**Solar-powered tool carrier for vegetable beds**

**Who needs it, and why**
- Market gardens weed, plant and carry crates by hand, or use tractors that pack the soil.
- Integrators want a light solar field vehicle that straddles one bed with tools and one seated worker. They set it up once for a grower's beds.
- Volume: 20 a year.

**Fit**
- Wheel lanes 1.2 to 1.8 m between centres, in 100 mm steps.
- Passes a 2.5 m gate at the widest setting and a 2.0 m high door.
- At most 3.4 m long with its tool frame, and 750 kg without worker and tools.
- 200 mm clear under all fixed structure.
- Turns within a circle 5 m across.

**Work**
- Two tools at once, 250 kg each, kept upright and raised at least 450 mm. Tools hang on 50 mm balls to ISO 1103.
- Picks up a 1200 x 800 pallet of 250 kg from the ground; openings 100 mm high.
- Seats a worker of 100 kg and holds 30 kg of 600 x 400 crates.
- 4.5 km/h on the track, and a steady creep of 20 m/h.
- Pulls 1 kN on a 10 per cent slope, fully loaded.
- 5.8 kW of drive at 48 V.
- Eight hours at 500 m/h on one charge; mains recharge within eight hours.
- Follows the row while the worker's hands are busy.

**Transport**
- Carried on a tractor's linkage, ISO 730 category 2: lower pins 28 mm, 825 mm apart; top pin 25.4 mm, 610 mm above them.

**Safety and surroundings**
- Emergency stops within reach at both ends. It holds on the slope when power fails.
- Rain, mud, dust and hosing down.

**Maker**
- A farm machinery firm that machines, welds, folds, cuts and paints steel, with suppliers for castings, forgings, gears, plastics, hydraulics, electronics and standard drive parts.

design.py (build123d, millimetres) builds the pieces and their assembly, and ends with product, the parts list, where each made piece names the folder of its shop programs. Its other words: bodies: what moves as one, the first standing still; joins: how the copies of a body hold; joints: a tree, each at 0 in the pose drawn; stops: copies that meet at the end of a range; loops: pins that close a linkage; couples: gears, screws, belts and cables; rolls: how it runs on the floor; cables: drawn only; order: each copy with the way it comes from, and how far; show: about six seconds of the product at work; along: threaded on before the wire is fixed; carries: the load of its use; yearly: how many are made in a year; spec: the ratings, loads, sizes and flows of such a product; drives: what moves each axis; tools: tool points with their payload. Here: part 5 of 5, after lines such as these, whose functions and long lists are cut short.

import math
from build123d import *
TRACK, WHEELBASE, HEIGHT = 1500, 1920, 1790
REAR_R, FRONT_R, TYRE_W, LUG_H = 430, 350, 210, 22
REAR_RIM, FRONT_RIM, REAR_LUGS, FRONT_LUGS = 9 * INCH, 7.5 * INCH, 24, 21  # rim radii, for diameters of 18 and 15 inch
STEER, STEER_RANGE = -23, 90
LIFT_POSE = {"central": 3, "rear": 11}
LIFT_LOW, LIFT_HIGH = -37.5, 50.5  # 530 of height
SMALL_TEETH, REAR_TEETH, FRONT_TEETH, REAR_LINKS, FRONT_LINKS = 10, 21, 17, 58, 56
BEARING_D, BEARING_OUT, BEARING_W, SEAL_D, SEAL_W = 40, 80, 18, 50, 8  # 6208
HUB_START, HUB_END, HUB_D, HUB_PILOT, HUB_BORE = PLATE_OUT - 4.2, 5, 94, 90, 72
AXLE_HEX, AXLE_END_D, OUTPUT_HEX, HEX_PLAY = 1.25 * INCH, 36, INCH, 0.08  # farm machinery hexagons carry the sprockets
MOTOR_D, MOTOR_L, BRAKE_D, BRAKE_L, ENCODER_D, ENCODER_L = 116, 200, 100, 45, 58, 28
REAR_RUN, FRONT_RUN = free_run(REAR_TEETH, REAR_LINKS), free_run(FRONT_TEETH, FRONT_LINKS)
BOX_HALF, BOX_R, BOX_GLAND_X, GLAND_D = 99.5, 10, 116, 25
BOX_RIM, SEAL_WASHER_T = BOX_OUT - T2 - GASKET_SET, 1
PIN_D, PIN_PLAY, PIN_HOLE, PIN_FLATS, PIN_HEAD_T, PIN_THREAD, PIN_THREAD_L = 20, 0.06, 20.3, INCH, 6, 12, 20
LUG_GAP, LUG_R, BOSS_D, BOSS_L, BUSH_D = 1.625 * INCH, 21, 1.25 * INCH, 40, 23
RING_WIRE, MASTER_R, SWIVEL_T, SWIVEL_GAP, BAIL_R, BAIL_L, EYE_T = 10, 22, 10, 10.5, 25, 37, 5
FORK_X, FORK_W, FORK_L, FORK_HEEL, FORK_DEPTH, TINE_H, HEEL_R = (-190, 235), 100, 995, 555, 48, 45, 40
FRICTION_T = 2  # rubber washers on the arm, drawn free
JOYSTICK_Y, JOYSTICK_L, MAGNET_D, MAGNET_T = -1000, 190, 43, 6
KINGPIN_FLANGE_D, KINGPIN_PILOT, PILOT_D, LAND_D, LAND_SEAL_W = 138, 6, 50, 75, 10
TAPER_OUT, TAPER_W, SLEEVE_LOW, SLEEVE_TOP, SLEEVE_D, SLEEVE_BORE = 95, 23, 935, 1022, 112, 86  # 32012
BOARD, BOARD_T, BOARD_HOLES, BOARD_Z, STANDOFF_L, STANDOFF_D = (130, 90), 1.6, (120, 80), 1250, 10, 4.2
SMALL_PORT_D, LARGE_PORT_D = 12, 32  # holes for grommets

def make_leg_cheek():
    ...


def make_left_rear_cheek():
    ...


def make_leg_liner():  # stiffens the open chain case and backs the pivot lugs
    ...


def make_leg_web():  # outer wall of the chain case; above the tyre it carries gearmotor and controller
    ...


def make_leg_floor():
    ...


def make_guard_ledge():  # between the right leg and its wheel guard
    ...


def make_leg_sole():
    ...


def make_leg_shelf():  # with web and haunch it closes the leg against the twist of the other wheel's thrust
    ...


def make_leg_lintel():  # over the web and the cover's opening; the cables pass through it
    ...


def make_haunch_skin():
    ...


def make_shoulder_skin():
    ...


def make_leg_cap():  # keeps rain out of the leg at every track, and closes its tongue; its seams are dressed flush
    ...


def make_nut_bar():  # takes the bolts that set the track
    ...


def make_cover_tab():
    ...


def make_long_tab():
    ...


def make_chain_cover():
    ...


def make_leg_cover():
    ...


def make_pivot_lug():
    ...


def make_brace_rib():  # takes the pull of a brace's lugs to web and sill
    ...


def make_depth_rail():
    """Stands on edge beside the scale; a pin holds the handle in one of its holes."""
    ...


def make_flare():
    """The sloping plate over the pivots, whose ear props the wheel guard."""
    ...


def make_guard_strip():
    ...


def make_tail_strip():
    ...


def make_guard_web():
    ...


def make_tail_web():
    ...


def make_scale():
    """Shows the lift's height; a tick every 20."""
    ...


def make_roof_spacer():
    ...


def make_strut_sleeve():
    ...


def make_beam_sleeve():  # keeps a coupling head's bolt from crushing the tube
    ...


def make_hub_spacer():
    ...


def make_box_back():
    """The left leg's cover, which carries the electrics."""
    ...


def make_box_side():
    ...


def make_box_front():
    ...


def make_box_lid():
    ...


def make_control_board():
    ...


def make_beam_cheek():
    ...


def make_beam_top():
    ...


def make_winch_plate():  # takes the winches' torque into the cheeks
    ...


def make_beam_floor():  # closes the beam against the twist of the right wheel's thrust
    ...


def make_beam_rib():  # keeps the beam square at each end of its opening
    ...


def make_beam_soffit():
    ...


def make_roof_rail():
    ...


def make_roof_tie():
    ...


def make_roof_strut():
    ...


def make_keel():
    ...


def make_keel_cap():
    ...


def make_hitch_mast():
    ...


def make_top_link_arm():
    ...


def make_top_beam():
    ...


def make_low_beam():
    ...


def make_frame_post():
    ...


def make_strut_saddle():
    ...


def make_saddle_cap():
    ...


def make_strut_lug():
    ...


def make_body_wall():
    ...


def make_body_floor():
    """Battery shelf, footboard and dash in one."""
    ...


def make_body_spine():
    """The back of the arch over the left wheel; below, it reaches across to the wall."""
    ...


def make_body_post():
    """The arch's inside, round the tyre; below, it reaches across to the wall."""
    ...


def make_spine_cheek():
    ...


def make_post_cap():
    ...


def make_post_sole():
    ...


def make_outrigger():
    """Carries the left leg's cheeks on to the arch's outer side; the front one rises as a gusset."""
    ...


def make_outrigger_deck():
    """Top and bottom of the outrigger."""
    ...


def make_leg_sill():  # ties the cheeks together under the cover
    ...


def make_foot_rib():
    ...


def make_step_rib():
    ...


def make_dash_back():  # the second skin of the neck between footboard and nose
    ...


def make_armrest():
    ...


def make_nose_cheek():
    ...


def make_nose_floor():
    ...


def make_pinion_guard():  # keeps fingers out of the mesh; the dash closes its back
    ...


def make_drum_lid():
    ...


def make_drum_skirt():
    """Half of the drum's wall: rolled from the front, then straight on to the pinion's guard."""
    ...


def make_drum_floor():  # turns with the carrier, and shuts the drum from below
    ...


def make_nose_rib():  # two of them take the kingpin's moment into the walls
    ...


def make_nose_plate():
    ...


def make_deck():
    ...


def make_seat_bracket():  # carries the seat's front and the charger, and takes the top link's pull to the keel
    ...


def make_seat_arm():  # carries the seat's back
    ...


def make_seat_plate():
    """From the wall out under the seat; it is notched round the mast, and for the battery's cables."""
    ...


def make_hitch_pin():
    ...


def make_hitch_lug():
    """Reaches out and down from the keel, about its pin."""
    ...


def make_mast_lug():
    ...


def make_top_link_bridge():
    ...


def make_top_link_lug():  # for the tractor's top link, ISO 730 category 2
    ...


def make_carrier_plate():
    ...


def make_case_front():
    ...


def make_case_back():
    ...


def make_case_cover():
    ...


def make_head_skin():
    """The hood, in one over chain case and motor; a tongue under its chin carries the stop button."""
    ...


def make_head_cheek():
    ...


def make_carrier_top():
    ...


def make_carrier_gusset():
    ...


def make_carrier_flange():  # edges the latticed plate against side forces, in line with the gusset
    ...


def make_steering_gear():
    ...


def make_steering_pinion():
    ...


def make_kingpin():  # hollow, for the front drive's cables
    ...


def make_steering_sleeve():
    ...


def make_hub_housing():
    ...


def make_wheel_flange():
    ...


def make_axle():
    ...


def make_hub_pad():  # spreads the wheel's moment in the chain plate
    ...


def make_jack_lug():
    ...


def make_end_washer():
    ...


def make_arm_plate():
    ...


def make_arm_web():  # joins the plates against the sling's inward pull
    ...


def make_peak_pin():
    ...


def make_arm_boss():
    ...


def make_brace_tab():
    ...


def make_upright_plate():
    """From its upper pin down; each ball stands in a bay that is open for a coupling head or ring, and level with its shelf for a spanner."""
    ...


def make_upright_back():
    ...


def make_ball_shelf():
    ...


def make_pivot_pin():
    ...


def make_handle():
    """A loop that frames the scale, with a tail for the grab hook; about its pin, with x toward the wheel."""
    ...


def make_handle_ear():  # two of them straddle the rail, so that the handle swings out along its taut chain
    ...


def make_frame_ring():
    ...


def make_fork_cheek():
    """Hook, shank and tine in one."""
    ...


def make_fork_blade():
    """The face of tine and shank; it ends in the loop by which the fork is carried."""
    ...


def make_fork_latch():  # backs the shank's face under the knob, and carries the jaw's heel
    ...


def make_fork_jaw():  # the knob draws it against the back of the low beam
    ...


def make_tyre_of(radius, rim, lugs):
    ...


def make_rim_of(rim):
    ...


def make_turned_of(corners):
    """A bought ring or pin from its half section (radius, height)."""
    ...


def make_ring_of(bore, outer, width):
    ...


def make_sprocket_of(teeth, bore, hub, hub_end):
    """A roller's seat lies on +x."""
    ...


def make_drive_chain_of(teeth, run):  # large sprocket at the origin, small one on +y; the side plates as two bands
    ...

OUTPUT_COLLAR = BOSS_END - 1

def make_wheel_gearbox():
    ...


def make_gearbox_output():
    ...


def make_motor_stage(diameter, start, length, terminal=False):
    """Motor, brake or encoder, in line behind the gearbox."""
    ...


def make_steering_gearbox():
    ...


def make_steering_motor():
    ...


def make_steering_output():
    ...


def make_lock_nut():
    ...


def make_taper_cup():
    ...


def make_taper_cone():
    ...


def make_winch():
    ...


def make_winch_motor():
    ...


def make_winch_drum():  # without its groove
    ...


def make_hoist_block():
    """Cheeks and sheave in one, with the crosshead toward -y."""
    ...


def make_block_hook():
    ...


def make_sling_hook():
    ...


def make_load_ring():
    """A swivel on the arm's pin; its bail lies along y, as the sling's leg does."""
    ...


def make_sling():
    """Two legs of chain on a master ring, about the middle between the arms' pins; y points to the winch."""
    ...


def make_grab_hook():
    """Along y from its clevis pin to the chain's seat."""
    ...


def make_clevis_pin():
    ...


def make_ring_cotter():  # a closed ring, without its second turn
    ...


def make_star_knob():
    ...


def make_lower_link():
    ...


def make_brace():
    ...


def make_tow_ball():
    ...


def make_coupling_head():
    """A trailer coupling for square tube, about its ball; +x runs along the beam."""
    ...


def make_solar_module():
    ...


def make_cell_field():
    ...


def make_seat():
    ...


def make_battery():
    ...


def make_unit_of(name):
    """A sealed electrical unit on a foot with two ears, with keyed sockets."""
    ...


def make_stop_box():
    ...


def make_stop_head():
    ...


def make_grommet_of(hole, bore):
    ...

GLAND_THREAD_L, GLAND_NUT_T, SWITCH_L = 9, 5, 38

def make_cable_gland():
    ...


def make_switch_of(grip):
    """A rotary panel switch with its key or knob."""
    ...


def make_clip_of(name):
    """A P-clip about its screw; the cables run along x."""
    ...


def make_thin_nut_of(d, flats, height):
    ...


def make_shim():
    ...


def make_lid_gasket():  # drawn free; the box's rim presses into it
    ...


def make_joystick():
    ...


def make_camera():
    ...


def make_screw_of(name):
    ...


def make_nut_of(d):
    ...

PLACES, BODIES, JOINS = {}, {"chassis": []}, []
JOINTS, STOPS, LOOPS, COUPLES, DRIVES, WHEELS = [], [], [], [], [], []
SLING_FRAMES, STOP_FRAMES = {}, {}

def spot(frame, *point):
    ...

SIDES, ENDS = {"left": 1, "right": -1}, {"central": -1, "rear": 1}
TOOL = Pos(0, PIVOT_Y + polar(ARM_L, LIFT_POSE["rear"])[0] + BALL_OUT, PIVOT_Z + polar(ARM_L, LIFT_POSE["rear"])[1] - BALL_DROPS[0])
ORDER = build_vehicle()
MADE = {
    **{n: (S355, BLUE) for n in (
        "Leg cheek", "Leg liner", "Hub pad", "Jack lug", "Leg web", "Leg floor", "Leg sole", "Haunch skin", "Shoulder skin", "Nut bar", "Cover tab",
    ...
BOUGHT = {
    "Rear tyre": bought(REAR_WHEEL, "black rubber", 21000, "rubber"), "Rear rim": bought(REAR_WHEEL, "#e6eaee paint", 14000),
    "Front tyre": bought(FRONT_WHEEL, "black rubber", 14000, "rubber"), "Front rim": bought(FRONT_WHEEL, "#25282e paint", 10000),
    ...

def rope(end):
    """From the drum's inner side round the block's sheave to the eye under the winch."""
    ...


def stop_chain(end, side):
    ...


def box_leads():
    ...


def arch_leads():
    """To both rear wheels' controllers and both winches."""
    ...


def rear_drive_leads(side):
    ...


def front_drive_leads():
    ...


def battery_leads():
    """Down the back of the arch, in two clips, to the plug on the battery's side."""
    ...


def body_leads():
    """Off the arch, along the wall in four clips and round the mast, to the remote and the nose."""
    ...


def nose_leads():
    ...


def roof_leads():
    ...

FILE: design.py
# Rails.  48 V: battery 100 Ah; 169 A with all drives at their rating, 274 A for seconds. Single cores of 50 mm2 lead from its 250 A fuse and isolator
#         to the two 300 A contactors and the fuse block, which takes the minus.
#         Charging, ahead of the isolator: mains 25 A; both modules in series, 52 V 9 A, through their own isolator and the regulator (twin 2.5 mm2).
#         12 V: from a 5 A fuse through the key switch to the converter, 10 A; board, safety relay and coils 2 A, vision computer and camera 2 A.
# Drives. Each wheel's controller has two single cores of 16 mm2 on a 100 A fuse, the front one through the steering driver: 45 A, 80 A for seconds,
#         steering 6 A. It has three leads: phases (3 x 10 mm2), brake and encoder. Steering has one for motor and brake, one for its encoder.
#         Each winch's driver has twin 2.5 mm2 on a 25 A fuse, 14 A, and one lead for motor, brake, encoder and switches.
# Signals. Three 8-core leads leave the board (CAN, 12 V, both stop loops): over the arch from controller to controller, to the nose, to the remote.
#         Each stop button plugs into the nearest controller, which leads the loops through it; the last one closes them. The safety relay pulses
#         both loops, holds both contactors, reads their mirror contacts, and is reset by the key. Without them the spring brakes close.
CABLES = [*map(rope, ENDS), *[stop_chain(*corner) for corner in STOP_FRAMES], *battery_leads(), *box_leads(), *arch_leads(), *rear_drive_leads("left"),
          *rear_drive_leads("right"), *body_leads(), *nose_leads(), *front_drive_leads(), *roof_leads()]


def copies(name, shape=None):
    shape = shape or make_screw_of(name)
    return [place * shape for place in PLACES[name]]


if __name__ == "__main__":
    assembly = Compound(children=[
        *copies("Leg web", make_leg_web()),  # Leg web
        *copies("Leg floor", make_leg_floor()),  # Leg floor
        *copies("Leg sole", make_leg_sole()),  # Leg sole
        *copies("Hub pad", make_hub_pad()),  # Hub pad
        *copies("Jack lug", make_jack_lug()),  # Jack lug
        *copies("Cover tab", make_cover_tab()),  # Cover tab
        *copies("Leg cheek", make_leg_cheek()),  # Leg cheek
        *copies("Nut bar", make_nut_bar()),  # Nut bar
        *copies("Leg liner", make_leg_liner()),  # Leg liner
        *copies("Pivot lug", make_pivot_lug()),  # Pivot lug
        *copies("Haunch skin", make_haunch_skin()),  # Haunch skin
        *copies("Shoulder skin", make_shoulder_skin()),  # Shoulder skin
        *copies("Guard strip", make_guard_strip()),  # Guard strip
        *copies("Guard web", make_guard_web()),  # Guard web
        *copies("Body wall", make_body_wall()),  # Body wall
        *copies("Body floor", make_body_floor()),  # Body floor
        *copies("Armrest", make_armrest()),  # Armrest
        *copies("Top link lug", make_top_link_lug()),  # Top link lug
        *copies("Hitch mast", make_hitch_mast()),  # Hitch mast
        *copies("Nose floor", make_nose_floor()),  # Nose floor
        *copies("Drum lid", make_drum_lid()),  # Drum lid
        *copies("Drum skirt", make_drum_skirt()),  # Drum skirt
        *copies("Drum floor", make_drum_floor()),  # Drum floor
        *copies("Nose rib", make_nose_rib()),  # Nose rib
        *copies("Nose plate", make_nose_plate()),  # Nose plate
        *copies("Nose cheek", make_nose_cheek()),  # Nose cheek
        *copies("Seat bracket", make_seat_bracket()),  # Seat bracket
        *copies("Seat arm", make_seat_arm()),  # Seat arm
        *copies("Body post", make_body_post()),  # Body post
        *copies("Body spine", make_body_spine()),  # Body spine
        *copies("Hitch lug", make_hitch_lug()),  # Hitch lug
        *copies("Hitch pin", make_hitch_pin()),  # Hitch pin
        *copies("Foot rib", make_foot_rib()),  # Foot rib
        *copies("Scale", make_scale()),  # Scale
        *copies("Hub housing", make_hub_housing()),  # Hub housing
        *copies("Hub spacer", make_hub_spacer()),  # Hub spacer
        *copies("Axle", make_axle()),  # Axle
        *copies("Wheel flange", make_wheel_flange()),  # Wheel flange
        *copies("End washer", make_end_washer()),  # End washer
        *copies("Chain cover", make_chain_cover()),  # Chain cover
        *copies("Box back", make_box_back()),  # Box back
        *copies("Box side", make_box_side()),  # Box side
        *copies("Control board", make_control_board()),  # Control board
        *copies("Flare", make_flare()),  # Flare
        *copies("Leg cover", make_leg_cover()),  # Leg cover
        *copies("Box lid", make_box_lid()),  # Box lid
        *copies("Beam top", make_beam_top()),  # Beam top
        *copies("Beam cheek", make_beam_cheek()),  # Beam cheek
        *copies("Winch plate", make_winch_plate()),  # Winch plate
        *copies("Roof rail", make_roof_rail()),  # Roof rail
        *copies("Roof tie", make_roof_tie()),  # Roof tie
        *copies("Strut saddle", make_strut_saddle()),  # Strut saddle
        *copies("Strut lug", make_strut_lug()),  # Strut lug
        *copies("Saddle cap", make_saddle_cap()),  # Saddle cap
        *copies("Beam soffit", make_beam_soffit()),  # Beam soffit
        *copies("Steering pinion", make_steering_pinion()),  # Steering pinion
        *copies("Steering sleeve", make_steering_sleeve()),  # Steering sleeve
        *copies("Pinion guard", make_pinion_guard()),  # Pinion guard
        *copies("Carrier plate", make_carrier_plate()),  # Carrier plate
        *copies("Case front", make_case_front()),  # Case front
        *copies("Case back", make_case_back()),  # Case back
        *copies("Carrier top", make_carrier_top()),  # Carrier top
        *copies("Head skin", make_head_skin()),  # Head skin
        *copies("Head cheek", make_head_cheek()),  # Head cheek
        *copies("Carrier gusset", make_carrier_gusset()),  # Carrier gusset
        *copies("Kingpin", make_kingpin()),  # Kingpin
        *copies("Steering gear", make_steering_gear()),  # Steering gear
        *copies("Case cover", make_case_cover()),  # Case cover
        *copies("Seat plate", make_seat_plate()),  # Seat plate
        *copies("Deck", make_deck()),  # Deck
        *copies("Roof strut", make_roof_strut()),  # Roof strut
        *copies("Strut sleeve", make_strut_sleeve()),  # Strut sleeve
        *copies("Roof spacer", make_roof_spacer()),  # Roof spacer
        *copies("Arm boss", make_arm_boss()),  # Arm boss
        *copies("Arm plate", make_arm_plate()),  # Arm plate
        *copies("Brace tab", make_brace_tab()),  # Brace tab
        *copies("Pivot pin", make_pivot_pin()),  # Pivot pin
        *copies("Upright back", make_upright_back()),  # Upright back
        *copies("Upright plate", make_upright_plate()),  # Upright plate
        *copies("Ball shelf", make_ball_shelf()),  # Ball shelf
        *copies("Handle", make_handle()),  # Handle
        *copies("Frame post", make_frame_post()),  # Frame post
        *copies("Top beam", make_top_beam()),  # Top beam
        *copies("Low beam", make_low_beam()),  # Low beam
        *copies("Frame ring", make_frame_ring()),  # Frame ring
        *copies("Beam sleeve", make_beam_sleeve()),  # Beam sleeve
        *copies("Fork blade", make_fork_blade()),  # Fork blade
        *copies("Fork latch", make_fork_latch()),  # Fork latch
        *copies("Fork cheek", make_fork_cheek()),  # Fork cheek
        *copies("Fork jaw", make_fork_jaw()),  # Fork jaw
        *copies("Long tab", make_long_tab()),  # Long tab
        *copies("Leg cap", make_leg_cap()),  # Leg cap
        *copies("Beam floor", make_beam_floor()),  # Beam floor
        *copies("Tail strip", make_tail_strip()),  # Tail strip
        *copies("Tail web", make_tail_web()),  # Tail web
        *copies("Spine cheek", make_spine_cheek()),  # Spine cheek
        *copies("Post cap", make_post_cap()),  # Post cap
        *copies("Post sole", make_post_sole()),  # Post sole
        *copies("Outrigger", make_outrigger()),  # Outrigger
        *copies("Outrigger deck", make_outrigger_deck()),  # Outrigger deck
        *copies("Leg sill", make_leg_sill()),  # Leg sill
        *copies("Guard ledge", make_guard_ledge()),  # Guard ledge
        *copies("Top link arm", make_top_link_arm()),  # Top link arm
        *copies("Mast lug", make_mast_lug()),  # Mast lug
        *copies("Top link bridge", make_top_link_bridge()),  # Top link bridge
        *copies("Brace rib", make_brace_rib()),  # Brace rib
        *copies("Depth rail", make_depth_rail()),  # Depth rail
        *copies("Arm web", make_arm_web()),  # Arm web
        *copies("Box front", make_box_front()),  # Box front
        *copies("Peak pin", make_peak_pin()),  # Peak pin
        *copies("Handle ear", make_handle_ear()),  # Handle ear
        *copies("Carrier flange", make_carrier_flange()),  # Carrier flange
        *copies("Keel", make_keel()),  # Keel
        *copies("Step rib", make_step_rib()),  # Step rib
        *copies("Keel cap", make_keel_cap()),  # Keel cap
        *copies("Beam rib", make_beam_rib()),  # Beam rib
        *copies("Dash back", make_dash_back()),  # Dash back
        *copies("Leg shelf", make_leg_shelf()),  # Leg shelf
        *copies("Leg lintel", make_leg_lintel()),  # Leg lintel
        *copies("Left rear cheek", make_left_rear_cheek()),  # Left rear cheek
        *copies("Large grommet", make_grommet_of(LARGE_PORT_D, 26)),  # Large grommet
        *copies("Small grommet", make_grommet_of(SMALL_PORT_D, 8.4)),  # Small grommet
        *copies("Traction controller", make_unit_of("Traction controller")),  # Traction controller
        *copies("Hub bearing outer", make_ring_of(53.1, BEARING_OUT, BEARING_W)),  # Hub bearing outer
        *copies("Hub bearing inner", make_ring_of(BEARING_D, 53, BEARING_W)),  # Hub bearing inner
        *copies("Hub seal", make_ring_of(SEAL_D, BEARING_OUT + 0.1, SEAL_W)),  # Hub seal
        *copies("Star knob", make_star_knob()),  # Star knob
        *copies("Clevis pin", make_clevis_pin()),  # Clevis pin
        *copies("Ring cotter", make_ring_cotter()),  # Ring cotter
        *copies("Nut M20", make_nut_of(20)),  # Nut M20
        *copies("Wheel gearbox", make_wheel_gearbox()),  # Wheel gearbox
        *copies("Wheel motor", make_motor_stage(MOTOR_D, 0, MOTOR_L, terminal=True)),  # Wheel motor
        *copies("Wheel brake", make_motor_stage(BRAKE_D, MOTOR_L, BRAKE_L)),  # Wheel brake
        *copies("Wheel encoder", make_motor_stage(ENCODER_D, MOTOR_L + BRAKE_L, ENCODER_L)),  # Wheel encoder
        *copies("Gearbox output", make_gearbox_output()),  # Gearbox output
        *copies("Motor sprocket", make_sprocket_of(SMALL_TEETH, OUTPUT_HEX, 42, OUTPUT_COLLAR)),  # Motor sprocket
        *copies("Rear sprocket", make_sprocket_of(REAR_TEETH, AXLE_HEX, 52, HUB_START)),  # Rear sprocket
        *copies("Rear drive chain", make_drive_chain_of(REAR_TEETH, REAR_RUN)),  # Rear drive chain
        *copies("Stop box", make_stop_box()),  # Stop box
        *copies("Stop head", make_stop_head()),  # Stop head
        *copies("Cable gland", make_cable_gland()),  # Cable gland
        *copies("Gland nut", make_thin_nut_of(GLAND_D, GLAND_D + 4, GLAND_NUT_T)),  # Gland nut
        *copies("Standoff", make_ring_of(3, STANDOFF_D, STANDOFF_L)),  # Standoff
        *copies("Contactor", make_unit_of("Contactor")),  # Contactor
        *copies("Fuse block", make_unit_of("Fuse block")),  # Fuse block
        *copies("Solar regulator", make_unit_of("Solar regulator")),  # Solar regulator
        *copies("Converter", make_unit_of("Converter")),  # Converter
        *copies("Vision computer", make_unit_of("Vision computer")),  # Vision computer
        *copies("Sealing washer", make_ring_of(6.7, 11, SEAL_WASHER_T)),  # Sealing washer
        *copies("Lid gasket", make_lid_gasket()),  # Lid gasket
        *copies("Winch drum", make_winch_drum()),  # Winch drum
        *copies("Winch", make_winch()),  # Winch
        *copies("Winch motor", make_winch_motor()),  # Winch motor
        *copies("Winch driver", make_unit_of("Winch driver")),  # Winch driver
        *copies("Shim", make_shim()),  # Shim
        *copies("Steering output", make_steering_output()),  # Steering output
        *copies("Steering gearbox", make_steering_gearbox()),  # Steering gearbox
        *copies("Steering motor", make_steering_motor()),  # Steering motor
        *copies("Steering encoder", make_turned_of([(0, 0), (22, 0), (22, 15), (0, 15)])),  # Steering encoder
        *copies("Large washer", make_ring_of(8.4, 32, 2)),  # Large washer
        *copies("Steering driver", make_unit_of("Steering driver")),  # Steering driver
        *copies("Kingpin bearing cup", make_taper_cup()),  # Kingpin bearing cup
        *copies("Kingpin bearing cone", make_taper_cone()),  # Kingpin bearing cone
        *copies("Kingpin seal", make_ring_of(LAND_D, TAPER_OUT, LAND_SEAL_W)),  # Kingpin seal
        *copies("Nut M10", make_nut_of(10)),  # Nut M10
        *copies("Front sprocket", make_sprocket_of(FRONT_TEETH, AXLE_HEX, 52, HUB_START)),  # Front sprocket
        *copies("Front drive chain", make_drive_chain_of(FRONT_TEETH, FRONT_RUN)),  # Front drive chain
        *copies("Front tyre", make_tyre_of(FRONT_R, FRONT_RIM, FRONT_LUGS)),  # Front tyre
        *copies("Front rim", make_rim_of(FRONT_RIM)),  # Front rim
        *copies("Kingpin nut", make_lock_nut()),  # Kingpin nut
        *copies("Battery", make_battery()),  # Battery
        *copies("Charger", make_unit_of("Charger")),  # Charger
        *copies("Seat", make_seat()),  # Seat
        *copies("Joystick", make_joystick()),  # Joystick
        *copies("Joystick magnet", make_ring_of(6, MAGNET_D, MAGNET_T)),  # Joystick magnet
        *copies("Camera", make_camera()),  # Camera
        *copies("Solar module", make_solar_module()),  # Solar module
        *copies("Cell field", make_cell_field()),  # Cell field
        *copies("Pivot bush", make_ring_of(PIN_D, BUSH_D + 0.03, BOSS_L)),  # Pivot bush
        *copies("Ring bush", make_ring_of(PIN_D, BUSH_D + 0.03, SWIVEL_T)),  # Ring bush
        *copies("Brace", make_brace()),  # Brace
        *copies("Washer M12", make_ring_of(13, 24, 2.5)),  # Washer M12
        *copies("Nut M12", make_nut_of(12)),  # Nut M12
        *copies("Lower link", make_lower_link()),  # Lower link
        *copies("Tow ball", make_tow_ball()),  # Tow ball
        *copies("Rear tyre", make_tyre_of(REAR_R, REAR_RIM, REAR_LUGS)),  # Rear tyre
        *copies("Rear rim", make_rim_of(REAR_RIM)),  # Rear rim
        *copies("Coupling head", make_coupling_head()),  # Coupling head
        *copies("Hoist block", make_hoist_block()),  # Hoist block
        *copies("Block hook", make_block_hook()),  # Block hook
        *copies("Sling", make_sling()),  # Sling
        *copies("Sling hook", make_sling_hook()),  # Sling hook
        *copies("Load ring", make_load_ring()),  # Load ring
        *copies("Grab hook", make_grab_hook()),  # Grab hook
        *copies("Friction washer", make_ring_of(21, 26, FRICTION_T)),  # Friction washer
        *copies("Safety relay", make_unit_of("Safety relay")),  # Safety relay
        *copies("Key switch", make_switch_of((22, 3, 26))),  # Key switch
        *copies("Solar isolator", make_switch_of((26, 8, 14))),  # Solar isolator
        *copies("Small clip", make_clip_of("Small clip")),  # Small clip
        *copies("Cable clip", make_clip_of("Cable clip")),  # Cable clip
        *copies("Large clip", make_clip_of("Large clip")),  # Large clip
        *copies("Bolt M8x16"),  # Bolt M8x16
        *copies("Cap screw M10x55"),  # Cap screw M10x55
        *copies("Bolt M12x35"),  # Bolt M12x35
        *copies("Cap screw M4x6"),  # Cap screw M4x6
        *copies("Button screw M3x5"),  # Button screw M3x5
        *copies("Cap screw M4x8"),  # Cap screw M4x8
        *copies("Bolt M8x20"),  # Bolt M8x20
        *copies("Cap screw M8x16"),  # Cap screw M8x16
        *copies("Bolt M10x20"),  # Bolt M10x20
        *copies("Button screw M6x10"),  # Button screw M6x10
        *copies("Cap screw M4x12"),  # Cap screw M4x12
        *copies("Cap screw M3x6"),  # Cap screw M3x6
        *copies("Bolt M8x55"),  # Bolt M8x55
        *copies("Button screw M8x20"),  # Button screw M8x20
        *copies("Button screw M8x12"),  # Button screw M8x12
        *copies("Bolt M10x30"),  # Bolt M10x30
        *copies("Bolt M10x40"),  # Bolt M10x40
        *copies("Bolt M12x20"),  # Bolt M12x20
        *copies("Button screw M8x16"),  # Button screw M8x16
        *copies("Bolt M10x60"),  # Bolt M10x60
        *copies("Cap screw M8x12"),  # Cap screw M8x12
        *copies("Bolt M8x65"),  # Bolt M8x65
        *copies("Bolt M10x70"),  # Bolt M10x70
    ])

product = {
    "name": "Solar tool carrier",
    "yearly": 20,
    "pieces": {**{n: {"folder": n.lower().replace(" ", "_"), "material": m, "finish": f} for n, (m, f) in MADE.items()}, **BOUGHT},
    "bodies": BODIES,
    "joins": JOINS,
    "joints": sorted(JOINTS, key=lambda j: j["on"] != "chassis"),
    "stops": STOPS,
    "loops": LOOPS,
    "couples": COUPLES,
    "drives": DRIVES,
    "tools": [{"on": "Fork blade-1", "at": spot(TOOL, 0, -400, TINE_H - FORK_HEEL), "payload_kg": 250},
              *[{"on": f"Tow ball-{k}", "at": spot(PLACES["Tow ball"][k - 1], 0, 0, 0), "payload_kg": 125} for k in (1, 4)]],
    "carries": [{"on": ["Fork blade-1", "Fork blade-2"], "newtons": 2450}, {"on": ["Tow ball-1", "Tow ball-4"], "newtons": 2450},
                {"on": ["Seat-1"], "newtons": 1000}, {"on": ["Deck-1"], "newtons": 300}],
    "rolls": {"along": [0, -1, 0], "wheels": WHEELS},
    "cables": CABLES,
    "order": ORDER,
    "show": [
        {"move": {"steering": -STEER, "rear lift": LIFT_LOW - LIFT_POSE["rear"] + 4, "central lift": 40}, "seconds": 1.5},
        {"move": {"roll": 700, "front wheel": round(math.degrees(700 / FRONT_R))}, "seconds": 1.5},
        {"move": {"rear lift": 35, "central lift": -25}, "seconds": 1.5},
        {"move": {"steering": 90}, "seconds": 1.5},
    ],
    "spec": {"size": [2950, 1940, HEIGHT], "grams": 630000, "volts": 48, "watts": 5800},
}
